**Kick-off: tanker connection cabinet**

Chip plants take in chemicals by road tanker, and drivers still couple the hoses in the open. We need a cabinet on a stand in which the driver joins the tanker's liquid and gas hoses to the storage line, takes a 250 ml sample, and leaves the connection rinsed.

**Duty**
- Hydrofluoric and hydrochloric acid, hydrogen peroxide; 5 to 40 °C. No metal may touch the delivered liquid.
- At least 50 l/min. The tanker may never see more than 2 bar. The storage line can push back with 6 bar.
- A full hose weighs 10 kg; drivers pull with up to 300 N.

**Safety**
- No hose may come off above 0.2 bar.
- Loss of power or air must stop the liquid and relieve the tanker.
- Hold a 60 litre spill and report any leak.
- Air must enter any open front door at 0.4 m/s or more.
- Electrics to EN 60204-1.

**Connections, all given**
- Liquid plug: 52 diameter, 60 long, sealing bore 42; keys start 28 and the locking groove lies 47 behind its rim.
- Gas hose: 1/2 in quick coupling.
- Nitrogen and dry air, 5 to 7 bar: 12.7 mm tube. Pure water: 22 mm pipe.
- Delivery: 1 in PFA tube inside a 50 mm containment pipe.
- Waste, scrubber and drain: 25 mm PP pipe.
- Exhaust: two 75 mm ducts with 125 Pa suction.
- Supply: 220 V, 50 W at most.

**Size**
- Within 1250 wide, 950 deep and 2200 mm high, over everything that sticks out; 200 kg dry at most.
- Hose connections 700 to 1000 mm above the ground.

**Business**
- 60 a year, at a works cost under €25,000.
- We have our own plastics, machine and welding shops and a clean assembly room. Outside suppliers do castings, mouldings, pressings, sheet metal, rubber, springs, coatings and circuit boards.

## Design

**Moving the liquid**

The first choice is what pushes the acid. A pump giving 50 l/min at 1.4 bar does 0.000833 m³/s x 140,000 Pa = 117 W of work, and the bay offers 50 W. It would also put more moving parts in the acid. The tanker has a gas connection and may take 2 bar, so nitrogen does the work, regulated to 1.4 bar. Reliefs set to 1.7 bar guard the supply and the tanker.

The liquid path must then be generous. Its narrowest place is the 20 mm bore of the coupler's stem, 314 mm². At 50 l/min that means 833,000 / 314 = 2650 mm/s, which I accept.

**One box, front and back**

The driver's side and the pipework need separate rooms. The valve board fills the whole 1030 mm inside width, so setting it beside the coupling room would take over 2 m against the 1250 allowed. I put it behind. A bulkhead 260 mm from the front parts a rear valve room from three front rooms: couplings below, controls upper left, sample box upper right. The driver can sample without reaching into the hose chamber, and the electrics stand apart from both.

A box on the ground would put the couplings about 200 mm up. A 685 mm stand of 40 x 40 x 3 steel tube lifts them to 890 and leaves room for the sump cock. Its base starts 115 mm behind the front, for the driver's feet.

For the shell I weigh 2 mm stainless sheet against 10 mm polypropylene. Steel weighs 15.8 kg/m² before any lining, and hydrochloric fumes attack it; PP weighs 9.1 and needs no lining. PP wins, and hot-air welding makes it a tank as well. It grows with heat, so the four M8 bolts that hold it to the stand pass through 13 mm holes.

The spill decides the lower part. The floor is 25 mm thick, falls 1:50 to a gutter, and the front sill stands at 802 mm. Inside, 1030 x 770 x 92 mm gives 73 litres; the falls add 3, and walls and false floor take about 5. Two leak sensors watch it, the lower one 1.3 mm over the gutter's bed, so a small leak trips the valves early.

Air is harder. Two 75 mm ducts leave me 64 mm throats, and at 125 Pa I estimate 0.065 m³/s through both. The sample doorway would be 430 x 410 mm, which gives 0.37 m/s. A baffle narrows it to 310 x 410 and brings it above 0.45 with all else shut. The coupling room's two clear doors leave 820 x 305 mm open, with two hose notches below, because the driver needs both hands and two hoses in there. That is too much for this exhaust, and I come back to it below.

**Keeping the hose on**

The socket holds the plug with eight 10 mm PEEK balls under a locking sleeve. I design for 7 bar, where the line reliefs lift. Pressure on the 42 mm seal gives 1385 mm² x 0.7 = 970 N, the driver adds 300, and the socket's valve sleeve presses on the plug with 99 from its spring and 47 from the liquid. That is 177 N a ball. The flange feels the pressure on the coupler's 40 mm tail instead, 880 N, so each of its four M10 screws carries (880 + 300) / 4 = 295 N. They have 21 mm of thread in a welded PP pad.

A screwed union would be simpler, but nothing would stop a driver from undoing it under pressure. Here an 8 mm pin springs in behind the locking sleeve, and air must draw it out. The controller allows that only with the valves off and both pressures under 0.1 bar. Without air or power the pin stays in. It can spring fully in only when the sleeve is home, so a switch on it proves the lock. The sleeve is also home with no hose in, so a second sensor feels a magnet on the socket's valve sleeve and proves that a plug has opened it.

A wrongly keyed plug stops with its rim 28 mm deep, 10 mm before it reaches the shoulder of the socket's valve sleeve. Liquid stands behind that sleeve on a 43 mm seal and before it on a 42 mm one. Pressure therefore helps it shut, with 47 N at 7 bar.

**Valves that shut by themselves**

Ball valves with spring actuators would work, but their stem seals would be the only barrier between acid and room. I choose poppets behind PTFE bellows, moved by air and shut by springs. The delivery valve has a 22 mm bore and lifts 5.5 mm, so the gap round the poppet, π x 22 x 5.5 = 380 mm², equals the bore.

With 7 bar on both sides, the liquid lifts the bellows' mean area: 976 mm² x 0.7 = 683 N. The spring, of 51 N/mm, is squeezed 23 mm and pushes back with 1170 N. Full lift takes 1450 N, and an 80 mm piston gives 2290 at 5 bar. Six smaller valves follow the same plan. The eighth, the tanker's vent, is reversed: its spring opens it. Any loss of air or power therefore stops the acid and blows the tanker down.

**Making sixty a year**

The cost aim rules out moulds for 60 cabinets. Sheets are routed PP, with 2 mm grooves that locate most neighbours for welding; inside corners take the cutter's radius. Valve bodies and manifold are milled PTFE; barrels, cylinders, pistons and coupler parts are mostly turned PVDF. The large and small valves share one layout and so one way of machining. Branch tubes are 1/2 in PFA, bent warm to a single radius of 38 mm. The 1 in delivery line is bent to 100 mm and flared with its nuts already on. The clear doors and the sample window are PVC, since hydrofluoric acid etches glass.

I buy fittings, hand valves, regulators, filters, sensors, hinges, latches, controls, the spray gun and the 1/2 in gas socket.

Assembly starts with the stand, welded and then coated. The shell is welded, filled with water to find leaks, and bolted down. Valves and coupler are built on a clean bench. The coupler is mounted first, then manifold and blocks, valves, tubes, the control plate with its wiring, and the doors. Pressure and interlock tests finish it. Each valve's bellows comes out through the rear doors after four long screws, while its body stays in the pipework.

**Check against the memo**

The changes still called for below aren't in the model that follows; all of them hold up its release. Their sensors and switches need a controller with more inputs, since the present one has none free.

- Connections: each has its own port, met in size for the 12.7, 22, 25, 50 and 75 mm lines. Missed at the liquid plug: its socket is bored to the plug's own 52 mm, and needs the 0.2 mm of play that other sliding parts have.
- Chemicals: met inside the lines, where the liquid meets PTFE, PFA, PVDF and FFKM, and on its way to waste a PP port. The 1/2 in check and relief valves must be ordered with no wetted metal, as the 1 in one is. Drips at the coupling can reach the PEEK balls, the coated lock spring and stainless screws: to be tested.
- 5 to 40 °C: to be tested, chiefly for creep in the plastics.
- 50 l/min: to be tested.
- Tanker under 2 bar: to be tested. The reliefs are set to 1.7 bar, but the pressure rises above that at full gas flow. A 2 mm orifice in the regulator's inlet therefore limits the gas. With the regulator stuck open at 7 bar it passes about 240 l/min, measured at atmospheric pressure. One relief lets that out at 1.9 bar through some 10 mm², a lift of 0.3 mm. At 5 bar the orifice still gives about 180, against the 50 x 2.4 = 120 that the delivery takes.
- 6 bar back pressure: met by the valve springs up to 7 while the delivery valve is shut. While it is open, the controller alone would have to see a backflow and shut it before the tanker passes 2 bar. A 1 in check valve therefore follows the outlet's hand valve, and takes about 0.1 of the nitrogen's 1.4 bar to open. Both guards are to be tested. At 7 bar, 880 N parts the coupler's 40 mm tail from the manifold. Two stays tie them, but I estimate 1.4 mm of movement, and 3.9 after creep. The tail's O-ring has 5.1 mm of bore to spare. To be tested.
- 10 kg hose and 300 N: to be tested. The sums above share out a straight pull only, not a sideways one or the hanging hose, and the balls may dent the plastic.
- No release above 0.2 bar: to be tested at the liquid hose, whose lock is set at 0.1, only 1% of the transmitters' range, so their zero is checked with the line open, before delivery and at each yearly change of bellows. Missed at the gas hose: its bought quick coupling has no lock. Opening the clear doors vents the tanker, but nothing holds that hose meanwhile. It needs a socket whose sleeve takes an air-drawn pin and switch like the liquid hose's.
- Loss of power or air: met by the springs, with 1170 N against 683 in the delivery valve and 356 against 272 in the six small ones. How long the tanker takes to blow down is to be tested.
- Spill: met, about 70 litres, with two leak levels. A plain sump cock could be left open and hold nothing back, so this one has a spring that shuts it when its lever is let go. Leak reporting is missed in the sample box, which drains to waste past the sensors; it needs one of its own, ignored during the wash.
- Air speed: above 0.45 m/s by estimate at the sample door while all else is shut. Missed there during a delivery, when the hoses hold both notches open: 0.065 / 0.17 = 0.38. The notch covers must be made to close round the hoses. Missed at the coupling room, where both doors and both notches open give 0.065 / 0.29 = 0.22 m/s. Two 75 mm ducts at 125 Pa give no more, so a lock must let only the sample door or one clear leaf open at a time, with any other notch closed round its hose: 0.065 / 0.15 = 0.43 m/s. The bulkhead's ten 60 mm vents take that down to about 0.42; four would leave 0.37. It also needs a left leaf that opens by itself, since the strip on the right one now holds it shut. Even so it clears 0.4 by under a tenth, on an estimated flow, so the speed must be measured at each leaf. Missed at the control door too: its box is closed off from the acid and has no exhaust. Will the buyer exempt it?
- 250 ml sample: missed. A 2 mm orifice fills the bottle in about 7 s, but only time ends the filling; nothing senses a full bottle. A sensor at its shoulder must shut the sample valve; its holder and its cable's way through the spray are still to be worked out.
- Rinsing: missed in the coupler, elsewhere to be tested. Water sweeps the line from the manifold to the delivery valve and sprays the sample box, but the coupler's bore is a dead end. Water must enter it at the mouth end, by a way still to be worked out. The sump has no automatic wash; the driver uses the spray gun.
- EN 60204-1: missed at the isolator, which is the breaker behind the control door and needs a handle outside; the rest is to be tested.
- 50 W: met, about 25 W; controller, analogue module, panel, relays and solenoids take 6 + 3 + 3 + 4 + 3.6 = 19.6 of it.
- Size: met, 1130 x 839 x 1957 mm over ledges, knobs and dampers.
- Mass: estimated at 160 kg and perhaps ten more; to be weighed.
- Connection height: met, 890 mm.
- Cost: not costed. Parts and shop hours for 60 a year must be priced against the €25,000. Routed sheet, stock bar, one valve layout and no moulds serve it.

The bellows remain the wear part. Full lift strains their fold roots by about 1.2%, near the limit from which PTFE springs back, and pressure adds to that. I plan to change them yearly, but cycling them under pressure must first show that they last that long.

design.py (build123d, millimetres) builds the pieces and their assembly, and ends with product, the parts list, where each made piece names the folder of its shop programs. Part 1 of 7:

FILE: design.py
"""Chemical connection cabinet on its stand: joins a tanker's liquid and nitrogen hoses to a plant's storage line."""

import math
from contextlib import contextmanager
from types import SimpleNamespace as Sizes

from build123d import *


WIDTH, DEPTH, TOP = 1050, 790, 1865
SHEET = 10  # PP panels and doors
BOARD = 12  # PP plates that carry couplers and valves
CUTTER_R = 5  # inside corners of routed sheet

# Stand
STAND_H = 685
TUBE, TUBE_WALL, TUBE_R = 40, 3, 7
TUBE_VENT = 3  # lets hot air out of each closed hollow while it is welded and coated
FRAME_FRONT, BASE_DEPTH = -5, 670
FRAME_BACK = FRAME_FRONT + DEPTH
BASE_FRONT = FRAME_BACK - BASE_DEPTH
LEG_X = 425
LEG_YS = (BASE_FRONT + TUBE / 2, FRAME_BACK - TUBE / 2)
CROSS_YS = (LEG_YS[0], sum(LEG_YS) / 2)  # rails under the floor
ANCHOR_LEG, ANCHOR_T, ANCHOR_HOLE, ANCHOR_AT = 120, 8, 18, 48
ANGLE, ANGLE_T, FRONT_ANGLE_L, REAR_ANGLE_L = 40, 4, 65, 100
LEDGE_W, LEDGE_T, LEDGE_Y, LEDGE_L = 40, 20, 190, 590
LEDGE_BOLT_OUT, LEDGE_BOLT_END, LEDGE_HOLE, WASHER_T, WIDE_WASHER_T = 25, 35, 13, 4, 1.2
BOND_X, BOND_L, BOND_WASHER_T = -300, 12, 0.7  # the stand's own earthing point, under the rear rail
FRONT_ANGLE_HOLES, REAR_ANGLE_HOLES = [0], [s * (REAR_ANGLE_L / 2 - LEDGE_BOLT_END) for s in (-1, 1)]  # one piece serves both sides

# Shell. Places on upright panels are (x, z), on level ones (x, y), from the cabinet's datum.
INNER_W, INNER_D = WIDTH - 2 * SHEET, DEPTH - 2 * SHEET
DADO, DADO_PLAY = 2, 0.6  # depth and side play of the grooves and rebates that locate the sheets for welding
HOUSED_W, HOUSED_D = INNER_W + 2 * DADO, INNER_D + 2 * DADO
SHELL_H, SHELL_MID = TOP - STAND_H, (TOP + STAND_H) / 2
FLOOR_T, FLOOR_DROP, FALL = 25, 7.5, 0.02  # the floor falls from front and back to a gutter
FLOOR_Z, CEILING_Z = STAND_H + FLOOR_T, TOP - SHEET
BULKHEAD_Y = 260
ROOM_D = BULKHEAD_Y - SHEET  # depth of the three front rooms
PLATE_Y, PLATE_Z = BULKHEAD_Y - BOARD, 767  # face and lower edge of the coupler plate
DECK_Z, DECK_T = 1305, 15
DISH_XS, DISH_YS, DISH_EDGE, DISH_FALL = (10, 475), (15, 250), 0.5, 0.01  # the sample box's floor falls both ways to its downpipe
BEARER_W, BEARER_H, BEARER_XS = 20, 10, (-495, -245, 5, 260, 425)
TRAY_XS, TRAY_D, TRAY_PLAY, TRAY_GAP, TRAY_EAR = [(-513, 259), (261, 443)], 215, 1, 5, 15  # the false floor lifts out in two parts, and drains over its rear edge
SLOT_W = 10
SCUPPER_W, SCUPPER_H, SCUPPER_PITCH, SCUPPERS = 100, 5, 180, 6
DRAIN_AT, DRAIN_D, DRAIN_BORE, DRAIN_STUB_L = (440, 597), 25, 20.4, 50  # DN20 PP pipe, ISO 15494
GUTTER_W, GUTTER_X, GUTTER_DEPTHS = 28, -496, [(1, 10), (10.5, 12)]  # both its legs fall, past the leak sensor to the drain
DRAIN_Z = FLOOR_Z - FLOOR_DROP - GUTTER_DEPTHS[1][1]
DOWNPIPE_AT, DOWNPIPE_TOP, DOWNPIPE_L = (460, PLATE_Y - DRAIN_D / 2), DECK_Z - 8, 680  # takes the sample box's wash through the floor to acid waste, past the sump
CABLE_HOLES = [(-475, 90 + 50 * k) for k in range(3)]
SOUNDER_AT, SOUND_HOLE = (-42, 92), 10
SOUNDER_D, SOUNDER_H, SOUNDER_EAR, SOUNDER_FEET, SOUNDER_TABS = 30, 15, 2.5, [(0, -20), (0, 20)], [(0, -5), (0, 5)]
PIPE_Y, PORT_H = 410, 30  # plane of the pipework, and its height over the valve board
VALVE_BOARD_Y = PIPE_Y - PORT_H
WATER_AT, AIR_AT, NITROGEN_AT = (-24, PIPE_Y), (225, 175), (420, 175)
DAMPERS = [(262, PIPE_Y), (431, PIPE_Y)]
VENT_D, VENTS = 60, [(140 + 80 * k, 1245) for k in range(4)] + [(x, 1005 + 80 * k) for x in (300, 380) for k in range(3)]  # they draw on the coupling chamber
FUME_SLOTS, FUME_PITCH, FUME_L, FUME_W, FUME_AT = 7, 54, 165, 42, (204, 1755)  # these on the sample box, over its spray
BAFFLE_W = 130  # narrows that box's doorway to 310 x 410: with 125 Pa in the duct the air comes in at 0.45 m/s or more
GLAND_Z, GLAND_XS = 1355, {"doors": -365, "sensors": -320, "left pilots": -120, "right pilots": -75}  # through the bulkhead
BULKHEAD_GLANDS = [(x, GLAND_Z) for x in GLAND_XS.values()]
BOARD_GLANDS = {side: (GLAND_XS[f"{side} pilots"], GLAND_Z) for side in ("left", "right")}
DECK_GLAND, DIVIDER_GLAND = (-35, 80), (70, 1825)
HAND_HOLES = [(125, 200, (302, 870)), (170, 280, (-395, 1110)), (150, 100, (-410, 895)), (150, 150, (125, 1650)), (100, 120, (-335, 1370))]  # one faces each joint behind the bulkhead
PAD_W, PAD_T = 180, 25
STAY_D, STAY_L, STAY_OUT = 25, VALVE_BOARD_Y - BOARD - BULKHEAD_Y - SHEET, 70  # the stays take the line pressure that parts coupler and manifold
STAYS = [(0, s * STAY_OUT) for s in (-1, 1)]
INTAKE_AT, INTAKE_SLOTS, INTAKE_PITCH, INTAKE_L = (105, 1212), 7, 17, 110  # (y, z) of the filtered air inlet in the left side, for 150 m3/h
MAT_W, MAT_T, MAT_TIGHT, GRILLE_W, GRILLE_T, GRILLE_PITCH = 120, 12, 0.5, 152, 5, 134

# Threads: diameter, pitch
G14, G38, G1 = (13.157, 1.337), (16.662, 1.337), (33.249, 2.309)  # ISO 228
M3, M4, M5, M6, M8, M10, M12 = (3, 0.5), (4, 0.7), (5, 0.8), (6, 1), (8, 1.25), (10, 1.5), (12, 1.75)
M20, M25, LEAD_GLAND_THREAD, SENSOR_THREAD = (20, 1.5), (25, 1.5), (12, 1.5), (12, 1)  # glands to EN 60423
PIPE_TAP_DRILLS, PORT_L = {G14: 11.8, G38: 15, G1: 30.5}, {G14: 14.5, G38: 13, G1: 20}
PORT_SEALS = {G14: ("Gauge port seal", 13), G38: ("Port seal", 17), G1: ("Large port seal", 34)}  # a parallel thread seals by an O-ring of this bore under its shoulder
PORT_CORD, PORT_GROOVE_W, PORT_GROOVE_H = 1.5, 2.1, 1.15
RUN_OUT = 2  # pitches of drilled hole under a thread, and of a turned thread's relief
POINT, POINTED_TO = 0.3, 25  # a drill's point over its diameter; larger drills are flat
CLEAR = {3: 3.4, 4: 4.5, 5: 5.5, 8: 9, 10: 11}
SINK = 2.24  # head over shank, ISO 10642

# Doors: the opening, hinge side and heights, latches (x, y, way of the cam) and switch, about the opening's middle
GAP, LIP, REBATE, HOOK_ANGLE = 2, 10, 1, 4
GASKET_T, GASKET_GROOVE, GASKET_EDGES, GASKET_TIGHT = 4, 1.9, (-3, -7), 0.2  # soft EPDM sponge, ASTM D1056 2A0, 14 kPa at most
CONTROL = Sizes(at=(-320, 1610), w=330, h=430, r=15, side=-1, hinges=(-145, 145), latches=[(130, 0, 0)], switch=None)
SAMPLE = Sizes(at=(240, 1610), w=450, h=430, r=15, side=1, hinges=(-145, 145), latches=[(-190, 0, 180)], switch=(-150, 215, 90))
LEFT = Sizes(at=(0, 1094.5), w=840, h=325, r=30, side=-1, hinges=(-102.5, 102.5), latches=[], switch=(-90, 162.5, 90))
RIGHT = Sizes(**{**vars(LEFT), "side": 1, "latches": [(25, 140.5, 90), (25, -140.5, 270)], "switch": (90, 162.5, 90)})
NOTCH_X, NOTCH_Z, NOTCH_R = 258, 892, 100
NOTCH_RISE = LEFT.at[1] - LEFT.h / 2 - NOTCH_Z
COVERS = [Sizes(at=(s * NOTCH_X, NOTCH_Z), w=2 * NOTCH_R, side=s, hinges=(8,), latches=[(-s * 78, 18, 90 + 90 * s)], switch=None) for s in (-1, 1)]
REAR = Sizes(at=(205, 1310), w=370, h=1020, r=15, side=1, hinges=(-420, 0, 420), latches=[(-150, -280, 180), (-150, 280, 180)], switch=(-185, 0, 180))
STRIP_W, STRIP_T, STRIP_X = 25, 5, -2.5
HINGE, HINGE_T, HINGE_BARREL, HINGE_PIN, HINGE_PITCH = 40, 5, 11, 5, 25
LATCH = Sizes(barrel=19, flange=28, nut=22, shaft=8, cam=35, cam_w=16)
CATCH = Sizes(barrel=14, flange=24, nut=17, shaft=7, cam=22, cam_w=13)
MAGNET_IN, SWITCH_OUT, SWITCH_PITCH, SWITCH_T = 18, 4, 22, 6  # the magnet lies alongside its reed switch, 12 away
WINDOW_W, WINDOW_H, WINDOW_R, WINDOW_UP = 110, 230, 10, 10
PANE_LAP, PANE_T, PANE_SEAL_T, PANE_HOLE, PANE_PILOT, PANE_PILOT_L = 18, 5, 2, 3.5, 2.3, 8
PANE_SQUEEZE = 0.35
PANE_SCREWS = [(sx * (WINDOW_W + PANE_LAP) / 2, WINDOW_UP + k * (WINDOW_H + PANE_LAP) / 2) for sx in (-1, 1) for k in (-1, 0, 1)]

# Controls
SCREEN_W, SCREEN_H, SCREEN_UP, SCREEN_LAP, SCREEN_DEPTH = 110, 76, 143, 3.5, 36
BUTTONS, BUTTON_UPS, BUTTON_HOLE = ("START", "STOP", "RESET"), (41, -59, -159), 22.3  # IEC 60947-5-1
STRIP_MID = -70
SUCTION_Z, STOP_Z, GAUGE_ZS = 1770, 1651, (1550, 1450)
BIG_GAUGE = Sizes(bezel=74, face=52, body=66, depth=40)
SMALL_GAUGE = Sizes(bezel=52, face=32, body=44, depth=30)
RING_D, RING_T = 105, 4
CUP_FLANGE, CUP_FLANGE_T, CUP_D, CUP_BORE, CUP_DEPTH, CUP_FLOOR = 85, 3, 76, 68, 30, 4
LABEL_W, WIDE_LABEL_W, LABEL_H, LABEL_T = 35, 50, 15, 1.5
DOOR_LABEL_UPS, STOP_LABEL_Z, WIDE_LABEL_ZS = (82, 11, -89, -189), 1592, (1705, 1503, 1403)
MOUNT_W, MOUNT_H, MOUNT_T, MOUNT_PITCH = 300, 400, 4, (280, 380)  # places on this plate are from its middle
BATTEN_W, BATTEN_T = 25, 20
RAIL_L, RAIL_H, RAIL_X, RAIL_UPS, RAIL_SCREW_X = 240, 7.5, -15, (150, -27.5), 105  # EN 60715 rails
DUCT_W, DUCT_H, DUCT_WALL, DUCT_BEAD, DUCT_SLOT, DUCT_PITCH, DUCT_SLOTS = 25, 60, 1.5, 0.6, 8, 12.5, 19
DUCT_UPS, SIDE_DUCT_X = [RAIL_UPS[1] + s * 7 * DUCT_PITCH for s in (1, -1)], RAIL_X + (RAIL_L + DUCT_W) / 2
WAY_PITCH, WAY_H, EARTH_STUD = 5.08, 22, (-120, 185)  # wire entries of what sits on the rails
PCB_W, PCB_H, PCB_T, PCB_R, PCB_AT, PCB_EDGE, STANDOFF_H, SOCKET_PITCH = 200, 66, 1.6, 2, (-30, -164), 5, 8, 3.81
BANK_AT, BANK_PITCH, BANK_STATION = (-88, 1460), 135, 11  # on the bulkhead
BRIDGE_L, BRIDGE_H, POST_H, TIE_SLOT = 30, 12, 56, (16, 6)  # looms are tied to these
AIR_Z, AIR_REGULATOR_Z, SUCTION_SWITCH_Z, FOOT_PITCH = 1770, 1660, 1520, 56
AIR_INLET_H, AIR_INLET_L, AIR_REGULATOR_H = 44, 48, 64  # the regulator's inlet looks up, with its nut clear of the divider
AIR_PASS = (AIR_AT[1], AIR_Z)
SUCTION_PORT, ROOM_PORT, SUCTION_SWITCH_H, SUCTION_TABS = (10, -5), (10, 10), 36, [(x, s * 6) for x in (-13, -4) for s in (-1, 1)]
BRANCH_H, BRANCH_WAYS = 30, [(0, -5), (0, 5)]  # the Y that joins tap, switch and gauge

# Exhaust damper
DAMPER_H, DAMPER_D, DAMPER_BORE, DAMPER_COLLAR = 92, 75, 64, 90
DAMPER_FOOT, DAMPER_NECK, DAMPER_SOCKET = 8, 78, 11  # the socket locates a PP duct of 75, which is hot-air welded to the collar
DAMPER_RIBS, RIB_D, RIB_H = (33, 48), 79, 4
TAP_RING_D, TAP_RING_H, TAP_R, TAP_ANGLE = 83, 1.5, 38.5, 135  # a ring slot under the left damper taps its throat: 55 Pa at 150 m3/h, whichever door is open
SHAFT_Z, SHAFT_D, SHAFT_TIP, DISC_D, DISC_T = 60, 10, -35.5, 62.5, 3  # the shaft ends in a blind hole
QUADRANT_Y, QUADRANT_T, QUADRANT_X, QUADRANT_H = 42, 5, (-12, 28), 68
TRACK_W, TRACK_DEPTH = 4.2, 2
LEVER_L, LEVER_W, LEVER_T, LOCK_R, LEVER_PIN, PIN_SEAT, THUMB_L = 28, 16, 8, 20, 3, 2.9, 16
LEVER_Y = QUADRANT_Y + QUADRANT_T + 0.5

# Water inlet and outlets
WATER_PLATE, WATER_PITCH, WATER_BOSS, WATER_BOSS_L, WATER_SOCKET, WATER_SOCKET_L = 55, 41, 32, 35, 22.3, 26  # JIS 16A bonded socket
WATER_BORE = 14
OUTLET_AT, OUTLET_Y, OUTLET_CHECK_L = (450, 1500), 630, 140  # the plant's 1 in tube is joined inside the cabinet, to a check valve
CONDUIT_D, CONDUIT_BORE, CONDUIT_PIPE, CONDUIT_L, SOCKET_PROUD = 63, 44, 50, 24, 5  # DN40 socket for that tube's containment pipe, which drains into the sump
WALL_PORT_D, WALL_PORT_L, WALL_PORT_BORE, WALL_PORT_NECK = 40, 35, 14, 35  # waste, tanker vent and reliefs leave by closed ports
WALL_SOCKET_D, WALL_SOCKET_L = 24.5, 16  # DN20 fusion socket, ISO 15494

# Liquid coupler; lengths run from the mouth inward
COUPLER_Z = 890
FLANGE_D, FLANGE_T, FLANGE_CIRCLE, FLANGE_AT, FLANGE_SPOT = 165, 12, 125, 14, (19, 5)  # EN 1092 DN50 pattern
MOUTH_Y = PLATE_Y - FLANGE_T - FLANGE_AT
WELL_D, WELL_FLOOR, WELL_END = 102, 68, 88
SET_SCREW_AT, SET_SCREW_L, SET_SCREW_ANGLES = 79, 12, (90, 270)  # they keep a twisting hose from unscrewing the socket
LOCK_D, LOCK_NOSE, LOCK_END, LOCK_RELIEF, LOCK_LAND, LOCK_POCKET = 90, -5, 56, 73, (6, 17), 82
LOCK_PLAY, LOCK_BORE, LOCK_STROKE = 0.3, 68.8, WELL_FLOOR - LOCK_END  # the well alone guides the locking sleeve, over 45 and more
STOP_D, STOP_BORE, STOP_T, STOP_GROOVE, STOP_GAP = 72.4, 65, 1.5, 1.6, 3
SOCKET_D, SOCKET_BORE, SOCKET_THREAD, SOCKET_COLLAR = 68, 52, (72, 2), (80, 8)
SOCKET_FLOOR, SOCKET_END, TAIL_THREAD, TAIL_FLANGE, TAIL_D, TAIL_END, TAIL_SEAL = 135, 148, (56, 1.5), 6, 40, 174, 166
TAIL_POCKET, SOCKET_VENT_AT = SOCKET_FLOOR - RUN_OUT * TAIL_THREAD[1], 114
BALLS, BALL_D, BALL_AT, BALL_R, BALL_SEAT_L, BALL_LIP = 8, 10, 13, 29, 6.4, 9.5
KEY_ANGLES, KEY_D, KEY_L = (22.5, 157.5), 6, 32  # code of the chemical: a wrong plug stops 10 before it would push the valve sleeve
STEM_D, STEM_BORE, STEM_HEAD, STEM_NOSE, STEM_END = 30, 20, 35, 24, 96
STEM_SHOULDER, STEM_THREAD = 78, (27, 1.5)
STEM_PORT_D, STEM_PORT_AT, SHUT_OFF_SEAL = 12, 46, 35
SLEEVE_AT, SLEEVE_BACK, SLEEVE_END, SLEEVE_STROKE = 28, 44, 79, 22
BALANCE_D, BALANCE_AT, BALANCE_HOLE, SLEEVE_SEAL = 43, SLEEVE_BACK + SLEEVE_STROKE, 4, 71  # the liquid also stands behind the sleeve, on more than its nose: pressure helps it shut
MAGNET_D, MAGNET_BORE, MAGNET_T = 51, 44, 4  # the spring's seat on the sleeve
SLEEVE_THROAT, SLEEVE_RAMP = 31.6, 3  # a cone of 15 degrees leads the sleeve onto the shut-off seal
NOSE_D, NOSE_SEAL, SLEEVE_SHOULDER = 42, 33, 38  # the plug's bore seals on the sleeve's nose before its rim meets the shoulder
CAP_NOSE, CAP_HEAD, CAP_GROOVE, CAP_GRIP = 22, 22, (47, 8), (60, 6)  # the balls lock in its groove
GAS_BORE, GAS_STROKE = 17, 6  # the nitrogen socket's mouth, and its sleeve's way
COUPLER_SENSOR_R, COUPLER_SHELF_R = SOCKET_D / 2 + 1, 78  # through the body's wall it feels the radial field of the open sleeve's magnet
LOCK_PIN_D, LOCK_PIN_AT, LOCK_PIN_STROKE = 8, LOCK_END + 4.5, 12  # its spring holds the pin behind the locking sleeve's skirt; air draws it once tanker and line are under 0.1 bar
PLUNGER = Sizes(thread=(16, 1.5), nose=(PAD_W - LOCK_POCKET) / 2 - LOCK_PIN_STROKE, d=20, length=42, bore=16, piston=(10, 16), switch=20)
LOCK_SLOT_W, LOCK_SLOT_R, LOCK_SLOT_FLOOR, LOCK_SLOT_AT = 14, 6, LOCK_POCKET / 2 - 0.5, LOCK_END - 1  # open to the rear, so that the coupler draws out past the pin
CORD, GROOVE_W, GROOVE_H, PLAY = 2, 2.8, 1.55, 0.2  # O-rings, and the play of sliding plastic parts
SLIDING_GROOVE_H = 1.75  # rings that slide are squeezed by only 12%
LEAD_IN, SPANNER_PIN = 1.5, 4  # cone that eases an O-ring into its bore; holes for a pin spanner

# Air-operated bellows valves. Their springs shut them with 7 bar on both sides (356 against 272 N, 1170 against 680 N), and 4.2 bar of air opens them.
# The vent valve works the other way: its spring opens it, so that every trip and any loss of air or power blows the tanker down.
# Heights are over the valve board; way is the width, arc and floor of the slot to the outlet
SMALL = Sizes(length=60, side=56, feet=(0,), port=G38, bore=10, floor=40, seat=42, seat_d=14, chamber=30, top=62, way=(7, 50, 29), rim=40, lift=2.5,
              bellows=Sizes(d=30, folds=10, leaf=0.9, wall=1.5, gap=1.2), nut=(8, 4.7), nut_pocket=(10, 2.5),
              stem=14, stud=M6, stud_l=8, piston=44, guide=120, room=6, piston_h=8, spigot=0, cap=(48, 1.5), head=152, spring=(28, 4, 38), tie=M5, tie_l=120, tie_pitch=46, washer=0)
LARGE = Sizes(length=100, side=96, feet=(-42, 42), port=G1, bore=22, floor=50, seat=53, seat_d=28, chamber=56, top=79, way=(13, 70, 22), rim=66, lift=5.5,
              bellows=Sizes(d=46, folds=16, leaf=1.25, wall=2, gap=1.5), nut=(13, 6.8), nut_pocket=(16, 3.5),
              stem=24, stud=M10, stud_l=12, piston=80, guide=185, room=6, piston_h=14, spigot=0, cap=(85, 1.5), head=239, spring=(60, 8, 74), tie=M8, tie_l=200, tie_pitch=80, washer=1.6)
VENT = Sizes(**{**vars(SMALL), "piston": 34, "room": 19, "spigot": 9, "cap": (40, 1.5), "head": 174, "spring": (26, 2.5, 19)})
BASE_T, BASE_EAR, AIR_ROOM, CAP_T, PIN_D = 10, 14, 6, 6, 6
RIM_T, RIM_LEAD_IN, CYLINDER_SPIGOT = 6, 1, 2  # O-rings round the rims of bellows and barrel seal in their bores, whatever the tie screws' preload
FOLD_W, FOLD_R, BELLOWS_PLAY, BELLOWS_ROOM, BARREL_WALL = 1, 0.3, 0.5, 2, 5  # the folds share the lift, which strains their round roots by under 1.2%
TIE_TIP = 0.5  # the tie screws come in from the open side, and end in captive nuts this far over the valve board; they take only 0.3 and 1.2 N m, so that the plastics don't creep
PILOT_SPOT = (11, 1.2)  # a flat for the pilot fitting's seal
SEAT_RELIEF = 0.5  # the poppet bears on a narrow ring round the bore
FREE = {"Valve spring": 49, "Transfer spring": 97, "Vent spring": 34, "Lock spring": 97, "Socket spring": 105}  # free lengths; the socket's spring gives 70 to 99 N
LOCK_SPRING, SOCKET_SPRING = (79, 2.5, WELL_FLOOR - LOCK_LAND[1]), (50.5, 3, SOCKET_FLOOR - SLEEVE_END - MAGNET_T)  # outside, wire, fitted length

# Pipework. The 1 in delivery line is flared, and has room between its nuts and before its bends for the flaring clamp.
# The 1/2 in branches have plain ends in compression fittings, whose nuts close a gripper ring and a ferrule on the tube
HALF = Sizes(d=12.7, wall=1.6, bend=38, thread=G38, thread_l=10, nut=24, rise=30, grip=15, gap=50, push=17)
INCH = Sizes(d=25.4, wall=1.6, bend=100, thread=G1, thread_l=15, nut=42, rise=45, grip=22, gap=65, push=30)
FLARE_D, FLARE_L, FLARE_CONE, FLARE_PLAY = 28.2, 15, 3, 0.4  # a flare slips over its nose, and seals on the cone
FLARE_THREAD, FLARE_THREAD_L, FLARE_NUT_D, FLARE_NUT_BACK = (36.513, 2.117), 12, 46, 10  # 1 7/16-12 UN
UNION_L = 15  # the roof unions' panel thread
TUBE_HOLE, GAP_Y = 16, 310  # tubes cross over between bulkhead and valve board
MANIFOLD_X, MANIFOLD_SIDE, MANIFOLD_T = (-312, -25), 60, 58
TAIL_SCREW_OUT = 44  # a pair of screws on either side of the coupler's tail takes its thrust to the stays
MANIFOLD_SCREWS = [(x, s * 21) for x in (-NOTCH_X - TAIL_SCREW_OUT, -NOTCH_X + TAIL_SCREW_OUT, -88) for s in (-1, 1)]
MANIFOLD_HOLE = 7  # wide, so that the manifold finds the coupler's tail before it is screwed down
RINSE_X, PURGE_X, TRANSMITTER_X, SAMPLE_X = -NOTCH_X, -170, -115, -60
TAIL_SEAT = MOUTH_Y + TAIL_END - VALVE_BOARD_Y + 1  # depth of the manifold's bore for the coupler
BLOCK, BLOCK_SCREW = 50, 17
CHECK_L, FILTER_L, REGULATOR_L, ELBOW_LEG, ELBOW_SHOULDER = 80, 100, 110, 35, 30
HAND_VALVE = Sizes(length=100, tube=HALF.d, grip=HALF.grip, bore=9.5, barrel=36, nut=24, nut_l=22, handle=(-25, 25), height=42)
OUTLET_VALVE = Sizes(length=150, tube=INCH.d, grip=INCH.grip, bore=22, barrel=46, nut_l=INCH.grip + FLARE_NUT_BACK, handle=(-45, 45), height=55)
SUMP_VALVE = Sizes(length=115, tube=DRAIN_D, grip=15, bore=20, barrel=46, nut=56, nut_l=24, handle=(-25, 60), height=60)
VALVE_REACH, BLOCK_REACH = SMALL.length / 2 + HALF.rise, BLOCK / 2 + HALF.rise  # middle to the fitting's mouth
BLOCK_TO_VALVE = BLOCK_REACH + HALF.gap + VALVE_REACH
MANIFOLD_TOP = COUPLER_Z + MANIFOLD_SIDE / 2
SAMPLE_VALVE_Z, FEED_VALVE_Z = (MANIFOLD_TOP + rise + HALF.gap + VALVE_REACH for rise in (HALF.rise, CHECK_L))
TRANSFER_X = MANIFOLD_X[1] + 2 * INCH.rise + INCH.gap + LARGE.length / 2
DRAIN_VALVE_AT = (TRANSFER_X - ELBOW_LEG - HALF.gap - VALVE_REACH, COUPLER_Z - LARGE.side / 2 - ELBOW_SHOULDER)  # it drains from under the transfer valve's seat, so the rinse sweeps the whole line
OUTLET_VALVE_Z, NITROGEN_Z, WATER_Z, WATER_VALVE_X = 1130, 1790, 1735, -140
NITROGEN_VALVE_X = NITROGEN_AT[0] - ELBOW_LEG - HALF.gap - HAND_VALVE.length / 2
REGULATOR_X = NITROGEN_VALVE_X - HAND_VALVE.length / 2 - HALF.gap - REGULATOR_L / 2
SUPPLY_BLOCK, TANKER_BLOCK, WATER_BLOCK = (10, 1520), (210, 1150), (-330, 1615)
VENT_TEE_Z = TANKER_BLOCK[1] + BLOCK_TO_VALVE + VENT.length / 2 + ELBOW_SHOULDER
VENT_FILTER_Z, VENT_PORT_AT = VENT_TEE_Z + ELBOW_LEG + HALF.gap + FILTER_L / 2, (OUTLET_AT[0], 1700)
RELIEF_PORT_AT, RELIEF_TEE_Y = (OUTLET_AT[0], 940), DEPTH - SHEET - WALL_PORT_L - ELBOW_SHOULDER  # both relief tubes fall to it, with no filter in their way
RELIEF_TEE = (TANKER_BLOCK[0] + BLOCK / 2 + CHECK_L + HALF.gap + ELBOW_LEG, TANKER_BLOCK[1])
CAN_REACH = ELBOW_LEG + HALF.gap + CHECK_L / 2  # from an elbow or tee to the middle of an in-line valve
BYPASS_AT = (RELIEF_TEE[0], RELIEF_TEE[1] + CAN_REACH)  # blows the tanker down past a blinded vent filter
OVERFLOW_X = (LARGE.seat_d + LARGE.chamber) / 4
OUTLET_RELIEF_AT = (TRANSFER_X + OVERFLOW_X + CAN_REACH, COUPLER_Z + LARGE.side / 2 + ELBOW_SHOULDER)  # guards the leg between transfer valve and outlet cock
FILTER_Z = SUPPLY_BLOCK[1] + BLOCK_REACH + HALF.gap + FILTER_L / 2
SPRAY_AT, SPRAY_D, SPRAY_TIP_Y, JET_D = (181, 1640), 25, 66, 1.2
SPRAY_JETS = [(90, -25), (118, 15), (140, 17), (150, 21), (160, 17), (200, 15)]  # y, and degrees from plumb toward the bottle: deck, shelf, bottle, hood, bottle, shelf
PORT_BACK_Y = GAP_Y - ELBOW_SHOULDER  # rear end of the spray bar and nitrogen socket
SPRAY_BORE, SPRAY_CAP, SPRAY_SPIGOT = PIPE_TAP_DRILLS[G38], 4, 8
SPRAY_L = PORT_BACK_Y - SPRAY_TIP_Y - SPRAY_CAP
BOTTLE_AT, SHELF_Z, GUIDE_Z, SPOUT_Z = (SAMPLE.at[0], 150), 1420, 1600, 1550
SHELF_W, SHELF_L, GUIDE_W, GUIDE_L, GUSSET, BOTTLE_D, BOTTLE_SEAT = 80, 150, 30, 125, 70, 60, 4
BOTTLE_SEAT_AT = (0, BOTTLE_AT[1] - BULKHEAD_Y)
BOTTLE_H, BOTTLE_NECK, BOTTLE_MOUTH = 124, 34, 30
HOOD_D, HOOD_H, HOOD_SKIRT, HOOD_BORE, HOOD_ROOM, HOOD_SEAL = 46, 24, 10, 38, (24, 13), 18  # slid down the spout, it covers the bottle's mouth for filling and washing
HOOD_Z = GUIDE_Z - SHEET - HOOD_H
HOOD_STROKE = HOOD_Z - (SHELF_Z - BOTTLE_SEAT + BOTTLE_H)
COIL_AT, COIL_Y, COIL_R, COIL_TURNS, COIL_PITCH, COIL_LAYERS = (-227, 1097), 180, 114, 5, 13, (-7.5, 7.5)
GUN_PORT, GUN_PORT_L, GUN_X, GUN_Y, HOLSTER_Z = (-450, COIL_AT[1] + COIL_R), 30, 40, COIL_Y - COIL_LAYERS[1], 1190
GUN_GRIP, TRIGGER_AT = 110, (10, 0, 44)
HOLSTER_W, HOLSTER_L, HOLSTER_HOLE, HOLSTER_SEAT, HOLSTER_LIP = 56, 100, 21, 33, 3  # the gun is lifted over the lip and drawn forward
RACK_AT, RACK_W, RACK_L, RACK_SEATS = (190, 1170), 130, 95, [(-22, -52), (40, -52)]  # the couplers' caps are parked here during a delivery
PEG_D, PEG_L, PEG_HEAD, PEG_HEAD_T = 30, 84, 50, 6
LEAK_AT, LEAK_SHELF_Z, LEAK_PITCH, LEAK_ZS = (420, 450), 740, 40, (693, 720)  # either sensor trips; all that runs to the drain passes 1.3 under the lower one, even with the sump cock open
LEAK_SHELF_W, LEAK_SHELF_L = 80, 90
LEAK_HOLES = [(s * LEAK_PITCH / 2, VALVE_BOARD_Y - LEAK_AT[1]) for s in (-1, 1)]
LINE_SHELF_AT, LINE_SHELF_W, LINE_SHELF_L = (MANIFOLD_X[1] + INCH.rise + INCH.gap / 2, 935), 32, 48  # its sensor sees nitrogen come through the tube from the empty tanker
ORIFICE_D, ORIFICE_T = 2, 6  # fills the sample bottle in about 7 s
GAS_ORIFICE_D = 2  # in the nitrogen regulator's inlet: 240 l/min at most, should the regulator stick open
WASTE_TEE, WASTE_XS = (WALL_PORT_L + ELBOW_SHOULDER - INNER_W / 2, 785), (-70, -370)  # the drain tube falls between these two bends
GUIDE_HOLE = 13
CLAMP_AT, CLAMP_W, CLAMP_T, CLAMP_GAP, CLAMP_FEET = (OUTLET_AT[0], 1380), 56, 20, 1, [(-20, 0), (20, 0)]  # two like halves hold the riser
CLIPS = [  # tube, place on the valve board, and the way across the tube
    ("Rinse", (RINSE_X, 1330), (-1, 0, 0)), ("Purge", (PURGE_X, 1400), (-1, 0, 0)), ("Gun", (GUN_PORT[0], 1480), (-1, 0, 0)), ("Vent", (380, VENT_PORT_AT[1]), (0, 0, 1)),
    ("Bypass", (320, VENT_TEE_Z), (0, 0, 1)), ("Drain", (sum(WASTE_XS) / 2, (DRAIN_VALVE_AT[1] + WASTE_TEE[1]) / 2), (WASTE_TEE[1] - DRAIN_VALVE_AT[1], 0, WASTE_XS[0] - WASTE_XS[1])),
]
VALVE_END, BLOCK_END = VALVE_REACH - HALF.grip, BLOCK_REACH - HALF.grip  # middle to the tube's end
HAND_END, OUTLET_END, OUTLET_CHECK_END = HAND_VALVE.length / 2 - HALF.grip, OUTLET_VALVE.length / 2 - INCH.grip, OUTLET_CHECK_L / 2 - INCH.grip

VALVES = {  # sizes, place on the valve board, way of the flow
    "transfer": (LARGE, (TRANSFER_X, COUPLER_Z), (1, 0, 0)),
    "drain": (SMALL, DRAIN_VALVE_AT, (-1, 0, 0)),
    "sample": (SMALL, (SAMPLE_X, SAMPLE_VALVE_Z), (0, 0, 1)),
    "rinse": (SMALL, (RINSE_X, FEED_VALVE_Z), (0, 0, -1)),
    "purge": (SMALL, (PURGE_X, FEED_VALVE_Z), (0, 0, -1)),
    "pressurising": (SMALL, (SUPPLY_BLOCK[0], SUPPLY_BLOCK[1] - BLOCK_TO_VALVE), (0, 0, -1)),
    "vent": (VENT, (TANKER_BLOCK[0], TANKER_BLOCK[1] + BLOCK_TO_VALVE), (0, 0, 1)),
    "spray": (SMALL, (WATER_BLOCK[0] + BLOCK_TO_VALVE, WATER_BLOCK[1]), (1, 0, 0)),
}
PILOT_WAYS = {"pressurising": (1, 0, 0), "spray": (1, 0, 0)}  # the other cylinders' ports look up
PILOT_ORDER = ("release", "drain", "rinse", "purge", "sample", "transfer", "vent", "pressurising", "spray")  # on the solenoid bank, from the left
OUTPUT_GROUPS = (("transfer", "vent", "pressurising", "purge"), ("sample", "spray", "drain", "rinse"))  # the open sample door cuts off only the second, so a delivery goes on
PUSH_IN_H = 16.7
HAND_VALVES = {
    "outlet": (OUTLET_VALVE, (OUTLET_AT[0], OUTLET_VALVE_Z), (0, 0, 1)),
    "nitrogen": (HAND_VALVE, (NITROGEN_VALVE_X, NITROGEN_Z), (-1, 0, 0)),
    "water": (HAND_VALVE, (WATER_VALVE_X, WATER_Z), (-1, 0, 0)),
}


def route(start, *moves):
    """Corners of a tube; each move names the coordinates that change."""
    points = [start]
    for move in moves:
        points.append(tuple(move.get(axis, old) for axis, old in zip("xyz", points[-1])))
    return points


def into_elbow(at, corner):
    """The last move of a tube that comes aslant from a corner into an elbow; both are (x, z)."""
    end = Vector(at) + (Vector(corner) - Vector(at)).normalized() * ELBOW_END
    return dict(x=end.X, z=end.Y)


UNION_Z, ELBOW_END, CHECK_END, CAN_END = TOP - 14, ELBOW_LEG - HALF.grip, CHECK_L - HALF.grip, CHECK_L / 2 - HALF.grip
LIQUID_AT, GAS_AT = (-NOTCH_X, COUPLER_Z), (NOTCH_X, COUPLER_Z)
TANKER_PASS, SPRAY_PASS = (TANKER_BLOCK[0], 1030), (-40, WATER_BLOCK[1])
RUNS = {
    "Air inlet tube": route((*AIR_AT, UNION_Z), dict(z=AIR_Z), dict(x=-SHEET / 2 - AIR_INLET_H), dict(z=AIR_REGULATOR_Z + AIR_INLET_L - HALF.grip)),
    "Nitrogen inlet tube": route((*NITROGEN_AT, UNION_Z), dict(z=NITROGEN_Z), dict(y=PIPE_Y - ELBOW_END)),
    "Filter tube": route((REGULATOR_X - REGULATOR_L / 2 + HALF.grip, PIPE_Y, NITROGEN_Z), dict(x=SUPPLY_BLOCK[0]), dict(z=FILTER_Z + FILTER_L / 2 - HALF.grip)),
    "Purge tube": route((SUPPLY_BLOCK[0] - BLOCK_END, PIPE_Y, SUPPLY_BLOCK[1]), dict(x=PURGE_X), dict(z=FEED_VALVE_Z + VALVE_END)),
    "Pressurising tube": route((SUPPLY_BLOCK[0], PIPE_Y, SUPPLY_BLOCK[1] - BLOCK_TO_VALVE - VALVE_END), dict(z=TANKER_BLOCK[1]), dict(x=TANKER_BLOCK[0] - BLOCK / 2 - CHECK_END)),
    "Tanker tube": route((TANKER_BLOCK[0], PIPE_Y, TANKER_BLOCK[1] - BLOCK_END), dict(z=TANKER_PASS[1]), dict(y=GAP_Y), into_elbow(GAS_AT, TANKER_PASS)),
    "Tanker relief tube": route((RELIEF_TEE[0], PIPE_Y, RELIEF_TEE[1] - ELBOW_END), dict(z=1060), dict(x=RELIEF_PORT_AT[0], y=RELIEF_TEE_Y, z=1030), dict(z=RELIEF_PORT_AT[1] + ELBOW_END)),
    "Bypass tube": route((TANKER_BLOCK[0] + ELBOW_END, PIPE_Y, VENT_TEE_Z), dict(x=BYPASS_AT[0]), dict(z=BYPASS_AT[1] + CAN_END)),
    "Outlet relief tube": route((OUTLET_RELIEF_AT[0] + CAN_END, PIPE_Y, OUTLET_RELIEF_AT[1]), dict(x=405), dict(x=RELIEF_PORT_AT[0], y=620, z=RELIEF_PORT_AT[1]), dict(y=RELIEF_TEE_Y - ELBOW_END)),
    "Vent tube": route((TANKER_BLOCK[0], PIPE_Y, VENT_FILTER_Z + FILTER_L / 2 - HALF.grip), dict(z=VENT_PORT_AT[1]), dict(x=VENT_PORT_AT[0]),
                       dict(y=DEPTH - SHEET - WALL_PORT_L - HALF.rise + HALF.grip)),
    "Water inlet tube": route((*WATER_AT, TOP - WATER_BOSS_L - HALF.rise + HALF.grip), dict(z=WATER_Z), dict(x=WATER_VALVE_X + HAND_END)),
    "Water feed tube": route((WATER_VALVE_X - HAND_END, PIPE_Y, WATER_Z), dict(x=WATER_BLOCK[0]), dict(z=WATER_BLOCK[1] + BLOCK_END)),
    "Rinse tube": route((WATER_BLOCK[0], PIPE_Y, WATER_BLOCK[1] - BLOCK_END), dict(z=1510), dict(x=RINSE_X, z=1440), dict(z=FEED_VALVE_Z + VALVE_END)),
    "Gun tube": route((WATER_BLOCK[0] - BLOCK_END, PIPE_Y, WATER_BLOCK[1]), dict(x=GUN_PORT[0]), dict(z=GUN_PORT[1]), dict(y=PLATE_Y + GUN_PORT_L + HALF.rise - HALF.grip)),
    "Spray tube": route((WATER_BLOCK[0] + BLOCK_TO_VALVE + VALVE_END, PIPE_Y, WATER_BLOCK[1]), dict(x=SPRAY_PASS[0]), dict(y=GAP_Y), into_elbow(SPRAY_AT, SPRAY_PASS)),
    "Sample tube": route((SAMPLE_X, PIPE_Y, SAMPLE_VALVE_Z + VALVE_END), dict(z=1300), dict(y=GAP_Y, z=1308), dict(x=BOTTLE_AT[0], z=SPRAY_AT[1]), dict(y=BOTTLE_AT[1]),
                         dict(z=SPOUT_Z)),  # it has no trap, and runs back empty when the sample and drain valves open together
    "Drain tube": route((DRAIN_VALVE_AT[0] - VALVE_END, PIPE_Y, DRAIN_VALVE_AT[1]), dict(x=WASTE_XS[0]), dict(x=WASTE_XS[1], z=WASTE_TEE[1]), dict(x=WASTE_TEE[0] + ELBOW_END)),
    "Line relief tube": route((MANIFOLD_X[0] - CHECK_END, PIPE_Y, COUPLER_Z), dict(x=WASTE_TEE[0]), dict(z=WASTE_TEE[1] + ELBOW_END)),
    "Transfer tube": route((TRANSFER_X + LARGE.length / 2 + INCH.rise - INCH.grip, PIPE_Y, COUPLER_Z), dict(x=OUTLET_AT[0]), dict(z=OUTLET_VALVE_Z - OUTLET_END)),
    "Riser tube": route((OUTLET_AT[0], PIPE_Y, OUTLET_VALVE_Z + OUTLET_END), dict(z=OUTLET_AT[1]), dict(y=OUTLET_Y - OUTLET_CHECK_END)),
}
FLARED_RUNS = ("Transfer tube", "Riser tube")
SPRUNG_RUNS = [name for name in RUNS if name not in FLARED_RUNS]
BOARD_PASS_D = 30
BOARD_PASSES = [RUNS[name][k][::2] for name, k in (("Nitrogen inlet tube", 1), ("Tanker tube", 1), ("Spray tube", 1), ("Sample tube", 1))]


def floor_z(y):
    """Height of the floor's falling top."""
    return min(FLOOR_Z, FLOOR_Z - FLOOR_DROP + FALL * max(abs(y - PIPE_Y) - GUTTER_W / 2, 0))


def level_edge(z, w=WIDTH, middle=0, thickness=SHEET):
    """What the edge of a level sheet spans on a wall; z is its top."""
    return (middle - w / 2, middle + w / 2), (z - thickness, z)


# The edges that each panel houses, as spans along its two axes
WALL_YS, DIVIDER_XS, UPRIGHT = [(BULKHEAD_Y, BULKHEAD_Y + SHEET), (VALVE_BOARD_Y - BOARD, VALVE_BOARD_Y)], (-SHEET / 2, SHEET / 2), (STAND_H, TOP)
RIM_EDGES = [((INNER_W / 2, WIDTH / 2), UPRIGHT), level_edge(TOP), ((-WIDTH / 2, -INNER_W / 2), UPRIGHT)]
ROOM_EDGES = [level_edge(DECK_Z, thickness=DECK_T), (DIVIDER_XS, (DECK_Z, TOP))]
DADOES = {
    "front": RIM_EDGES + ROOM_EDGES,
    "back": RIM_EDGES,
    "side": [level_edge(DECK_Z, BULKHEAD_Y, BULKHEAD_Y / 2, DECK_T), level_edge(TOP, DEPTH, DEPTH / 2)] + [(ys, (floor_z(ys[0]), TOP)) for ys in WALL_YS],
    "roof": [((-WIDTH / 2, WIDTH / 2), ys) for ys in WALL_YS] + [(DIVIDER_XS, (0, BULKHEAD_Y))],
    "deck": [(DIVIDER_XS, (0, BULKHEAD_Y + SHEET))],
    "bulkhead": ROOM_EDGES + [level_edge(SHELF_Z, SHELF_W, BOTTLE_AT[0]), level_edge(GUIDE_Z, GUIDE_W, BOTTLE_AT[0])],
    "coupler plate": [level_edge(HOLSTER_Z + HOLSTER_LIP, HOLSTER_W, GUN_X), level_edge(RACK_AT[1], RACK_W, RACK_AT[0])],
    "pad": [level_edge(COUPLER_SHELF_R, LINE_SHELF_W)[::-1]],
    "valve board": [level_edge(LEAK_SHELF_Z, LEAK_SHELF_W, LEAK_AT[0]), level_edge(LINE_SHELF_AT[1], LINE_SHELF_W, LINE_SHELF_AT[0])],
}

CUT = Mode.SUBTRACT
HERE = ((0, 0),)
UP, DOWN, FORE, AFT, TO_LEFT, TO_RIGHT = (0, 0, 1), (0, 0, -1), (0, -1, 0), (0, 1, 0), (-1, 0, 0), (1, 0, 0)


def bridges(a, b, along, count=1, pitch=0, piece="Tie bridge"):
    """A straight row of tie mounts that starts at (a, b) on its panel."""
    return Sizes(at=(a, b), along=along, count=count, pitch=pitch, piece=piece)


def posts(*row):
    """Tall mounts, which carry a loom over the pipework."""
    return bridges(*row, piece="Tie post")


# Tie mounts, by panel: the way that its face looks, where that face lies, and its rows
TIE_SLACK = 1
TIES = {
    "Left side panel-1": (TO_RIGHT, -INNER_W / 2, {"mains": bridges(205, 1750, DOWN), "door feed": bridges(150, 1400, FORE), "hinge foot": bridges(50, 1470, UP)}),
    "Control door-1": (AFT, SHEET, {
        "hinge head": bridges(CONTROL.at[0] - 125, 1690, UP), "screen": posts(CONTROL.at[0] - 85, 1765, TO_RIGHT),
        "buttons": bridges(CONTROL.at[0] - 70, CONTROL.at[1] + BUTTON_UPS[0] + 50, DOWN, len(BUTTONS), BUTTON_UPS[0] - BUTTON_UPS[1])}),
    "Divider-1": (TO_LEFT, -SHEET / 2, {"divider": bridges(120, 1735, DOWN, 4, 120), "gauge": posts(110, 1410, DOWN)}),
    "Deck-1": (UP, DECK_Z, {"deck": bridges(-90, 120, TO_LEFT), "release": posts(-215, 180, TO_LEFT), "board": posts(-215, 130, TO_LEFT), "chamber": bridges(-130, 80, TO_LEFT),
                            "chamber rise": posts(-265, 105, TO_LEFT)}),
    "Bulkhead-1": (AFT, BULKHEAD_Y + SHEET, {"coupler": bridges(-410, 1270, DOWN, 4, 95)}),
    "Valve board-1": (AFT, VALVE_BOARD_Y, {
        "entry": bridges(GLAND_XS["sensors"], 1290, DOWN), "trunk": bridges(-210, 1230, TO_RIGHT, 5, 125), "manifold": bridges(TRANSMITTER_X, 1165, DOWN, 2, 70),
        "liquid": bridges(75, 1110, DOWN, 2, 50), "sump": bridges(345, 1185, DOWN, 2, 120), "leak": posts(380, 935, DOWN, 2, 85),
        "riser": bridges(-410, 1455, UP, 4, 110),
        "left": posts(GLAND_XS["left pilots"], 1295, DOWN), "sample": posts(-90, 1190, DOWN), "rinse": posts(-215, 1255, TO_LEFT), "drain": posts(-10, 1180, DOWN, 3, 105),
        "right": posts(GLAND_XS["right pilots"], 1415, UP), "spray": posts(-75, 1555, UP, 3, 110), "vent": posts(55, 1465, TO_RIGHT), "transfer": posts(115, 1405, DOWN, 4, 105)}),
    "Roof-1": (DOWN, CEILING_Z, {
        "plant": bridges(-390, CABLE_HOLES[1][1], TO_RIGHT), "stop": posts(-150, 130, TO_LEFT), "relay": bridges(-281, 155, AFT),
        "sample door": bridges(-130, DIVIDER_GLAND[0], TO_LEFT), "sample relay": bridges(-236, 155, AFT), "tap": bridges(30, 450, TO_RIGHT, 2, 120),
        "roof": bridges(-410, 460, AFT, 2, 120), "across": bridges(-345, 645, TO_RIGHT, 4, 95), "rear": bridges(0, 710, AFT)}),
    "Back panel-1": (FORE, DEPTH - SHEET, {"back": bridges(0, 1780, DOWN, 4, 125)}),
}
TIE_ROWS = {name: row for *_, rows in TIES.values() for name, row in rows.items()}


# Features that the pieces share. Each works on the part being built.

def rod(d, start, end, at=HERE, mode=Mode.ADD, plane=Plane.XY):
    """Round bosses or holes between two heights over a plane."""
    with BuildSketch(plane.offset(start)) as section:
        with Locations(*at):
            Circle(d / 2)
    extrude(section.sketch, end - start, dir=plane.z_dir, mode=mode)


def slab(w, h, start, end, at=HERE, r=0, mode=Mode.ADD, plane=Plane.XY):
    """Rectangular pads or pockets with corner radius r."""
    with BuildSketch(plane.offset(start)) as section:
        with Locations(*at):
            RectangleRounded(w, h, r) if r else Rectangle(w, h)
    extrude(section.sketch, end - start, dir=plane.z_dir, mode=mode)


def hexagon(flats, start, end, mode=Mode.ADD, plane=Plane.XY):
    with BuildSketch(plane.offset(start)) as section:
        RegularPolygon(flats / 2, 6, major_radius=False)
    extrude(section.sketch, end - start, dir=plane.z_dir, mode=mode)


def turned(*profile, mode=Mode.ADD):
    """A profile of (diameter, z) revolved about z."""
    with BuildSketch(Plane.XZ) as section:
        Polygon(*[(d / 2, z) for d, z in profile], align=None)
    revolve(section.sketch, Axis.Z, mode=mode)


def neck(root, past, start, end):
    """A square groove that is turned from one diameter to another."""
    turned((root, start), (past, start), (past, end), (root, end), mode=CUT)


def groove(d, z, depth=GROOVE_H, inside=False):
    """O-ring groove in a shaft, or in a bore; d is the diameter that the ring seals on."""
    neck(d + 2 * depth if inside else d - 2 * depth, d, z - GROOVE_W / 2, z + GROOVE_W / 2)


def falling_pocket(outline, point, fall):
    """A pocket whose floor passes through a point, and falls by (x, y) a millimetre."""
    with BuildPart(mode=Mode.PRIVATE) as pocket:
        extrude(outline, FLOOR_T, dir=DOWN)
        split(bisect_by=Plane(point, z_dir=Vector(fall) + Vector(UP)))
    add(pocket.part, mode=CUT)


def flared_end(length):
    """The hot-formed end of a 1 in tube, from its rim at z = 0."""
    bore, root = INCH.d - 2 * INCH.wall, FLARE_L + FLARE_CONE
    with BuildPart(mode=Mode.PRIVATE) as end:
        turned((INCH.d, 0), (FLARE_D, 0), (FLARE_D, FLARE_L), (INCH.d, root), (INCH.d, length), (bore, length), (bore, root), (INCH.d, FLARE_L))
    return end.part


def rims(points):
    """The two ends of a tube's run; z points into the tube."""
    return [Plane(end, z_dir=Vector(corner) - Vector(end)) for end, corner in (points[:2], points[:-3:-1])]


def relief_d(size, inside):
    return size[0] + 0.5 if inside else round(size[0] - 1.4 * size[1], 1)


def relief(size, shoulder, toward, inside=False):
    """The groove in which a turned thread ends, from its shoulder toward +z or -z."""
    neck(relief_d(size, inside), size[0], shoulder, shoulder + toward * RUN_OUT * size[1])


def minor(size):
    """The bored core of an inside thread."""
    return round(size[0] - size[1], 1)


def tap_drill(size):
    return PIPE_TAP_DRILLS.get(size, minor(size))

def holes(size, depth, mouths, out=UP, end="point", core=tap_drill):
    """Like holes of a diameter or a thread, with their mouths on a face that looks along out. They end in the drill's "point", "flat" or go "through"."""
    thread = size if isinstance(size, tuple) else None
    d = core(size) if thread else size
    run_out = math.ceil(RUN_OUT * thread[1]) if thread and end != "through" else 0
    return Sizes(d=d, depth=depth + run_out, thread=thread, thread_l=depth, mouths=mouths, out=out, end="flat" if d > POINTED_TO else end)


def drill(*patterns):
    for hole in patterns:
        for mouth in hole.mouths:
            face = Plane(mouth, z_dir=hole.out)
            rod(hole.d, -hole.depth, 0, mode=CUT, plane=face)
            if hole.thread:
                rod(hole.thread[0], -hole.thread_l, 0, mode=CUT, plane=face)
            if hole.end == "point":
                with Locations(face.offset(-hole.depth)):
                    Cone(0, hole.d / 2, POINT * hole.d, align=(Align.CENTER, Align.CENTER, Align.MAX), mode=CUT)


def level(z, places=HERE):
    return [(x, y, z) for x, y in places]


def sunk(d, z, at, plane=Plane.XY):
    """Through holes for countersunk screws."""
    with Locations(plane.offset(z)):
        with Locations(*at):
            CounterSinkHole(CLEAR[d] / 2, SINK * d / 2, counter_sink_angle=90)


def corners(w, h, at=(0, 0)):
    return [(at[0] + sx * w / 2, at[1] + sy * h / 2) for sx in (-1, 1) for sy in (-1, 1)]


def spaced(count, pitch):
    return [pitch * (k - (count - 1) / 2) for k in range(count)]


def polar(r, angle, at=(0, 0)):
    return at[0] + r * math.cos(math.radians(angle)), at[1] + r * math.sin(math.radians(angle))


def bolt_circle(d, count, start=45, at=(0, 0)):
    return [polar(d / 2, start + 360 * k / count, at) for k in range(count)]


# Places: z points out of the face that a part sits on

def frame(origin, z, x):
    return Location(Plane(origin, x_dir=x, z_dir=z))


def front(at, y=0):
    return frame((at[0], y, at[1]), (0, -1, 0), (1, 0, 0))


def rear(at, y=VALVE_BOARD_Y, x=(-1, 0, 0)):
    return frame((at[0], y, at[1]), (0, 1, 0), x)


def spot(place, x=0, y=0, z=0):
    return [round(v, 3) for v in (place * Pos(x, y, z)).position]


def way(place, x=0, y=0, z=1):
    return [round(v, 4) for v in (place * Pos(x, y, z)).position - place.position]


def on_panel(place, points):
    """Where a part's holes fall on the upright panel that carries it."""
    return [tuple(spot(place, *p)[::2]) for p in points]


def hinge_places(door):
    return [Pos(door.side * (door.w - GAP) / 2, up) * Rot(0, 0, 90 + 90 * door.side) for up in door.hinges]


def hinge_holes(door, leaf):
    """Screws of the fixed (-1) or the moving (1) leaves."""
    return [tuple(spot(p, leaf * HINGE_PITCH / 2, s * HINGE_PITCH / 2)[:2]) for p in hinge_places(door) for s in (-1, 1)]


def switch_place(door, out=SWITCH_OUT, z=-2 * SHEET):
    x, y, outward = door.switch
    return Pos(*polar(out, outward, (x, y)), z) * Rot(0, 0, outward + 90) * Rot(180, 0, 0)


def magnet_place(door):
    return switch_place(door, -MAGNET_IN, -SHEET)


def switch_holes(seat):
    return [tuple(spot(seat, *at)[:2]) for at in SWITCH_FEET]


def valve_feet(v):
    return [(x, s * (v.side + BASE_EAR) / 2) for x in v.feet for s in (-1, 1)]


FEET = [(0, s * FOOT_PITCH / 2) for s in (-1, 1)]
SWITCH_FEET = [(s * SWITCH_PITCH / 2, 0) for s in (-1, 1)]
BANK_FEET = [(s * BANK_PITCH / 2, 0) for s in (-1, 1)]
BLOCK_FEET = [(s * BLOCK_SCREW, s * BLOCK_SCREW) for s in (-1, 1)]
SOUNDER_SCREWS = [(SOUNDER_AT[0] + x, SOUNDER_AT[1] + y) for x, y in SOUNDER_FEET]
SUCTION_TAP = polar(TAP_R, TAP_ANGLE, DAMPERS[0])
REAR_PLACES = [rear((s * REAR.at[0], REAR.at[1]), DEPTH, (s, 0, 0)) for s in (-1, 1)]
FLOOR_SLOPE = Pos(0, BULKHEAD_Y, floor_z(BULKHEAD_Y)) * Rot(-math.degrees(math.atan(FALL)), 0, 0) * Pos(0, -TRAY_PLAY - TRAY_D / 2)  # under the middle of the false floor
PEG_AT = (COIL_AT[0], COIL_AT[1] + COIL_R - COIL_TURNS * COIL_PITCH - HALF.d / 2 - PEG_D / 2)


# Stand

def square_tube(length, mitred=False, vented=False):
    """Tube along x; the mitres shorten its +y side."""
    with BuildPart() as rail:
        slab(TUBE, TUBE, -length / 2, length / 2, r=TUBE_R, plane=Plane.YZ)
        slab(TUBE - 2 * TUBE_WALL, TUBE - 2 * TUBE_WALL, -length / 2, length / 2, r=TUBE_R - TUBE_WALL, mode=CUT, plane=Plane.YZ)
        if mitred:
            for s in (-1, 1):
                split(bisect_by=Plane((s * (length - TUBE) / 2, 0, 0), z_dir=(s, 1, 0)), keep=Keep.BOTTOM)
        if vented:
            rod(TUBE_VENT, -TUBE / 2, 0, mode=CUT)
    return rail.part


def make_long_rail():
    return square_tube(WIDTH, mitred=True, vented=True)


def make_base_side_rail():
    return square_tube(BASE_DEPTH, mitred=True)


def make_top_side_rail():
    return square_tube(DEPTH, mitred=True)


def make_cross_rail():
    return square_tube(WIDTH - 2 * TUBE, vented=True)


def make_stand_post():
    return square_tube(STAND_H - 2 * TUBE, vented=True)
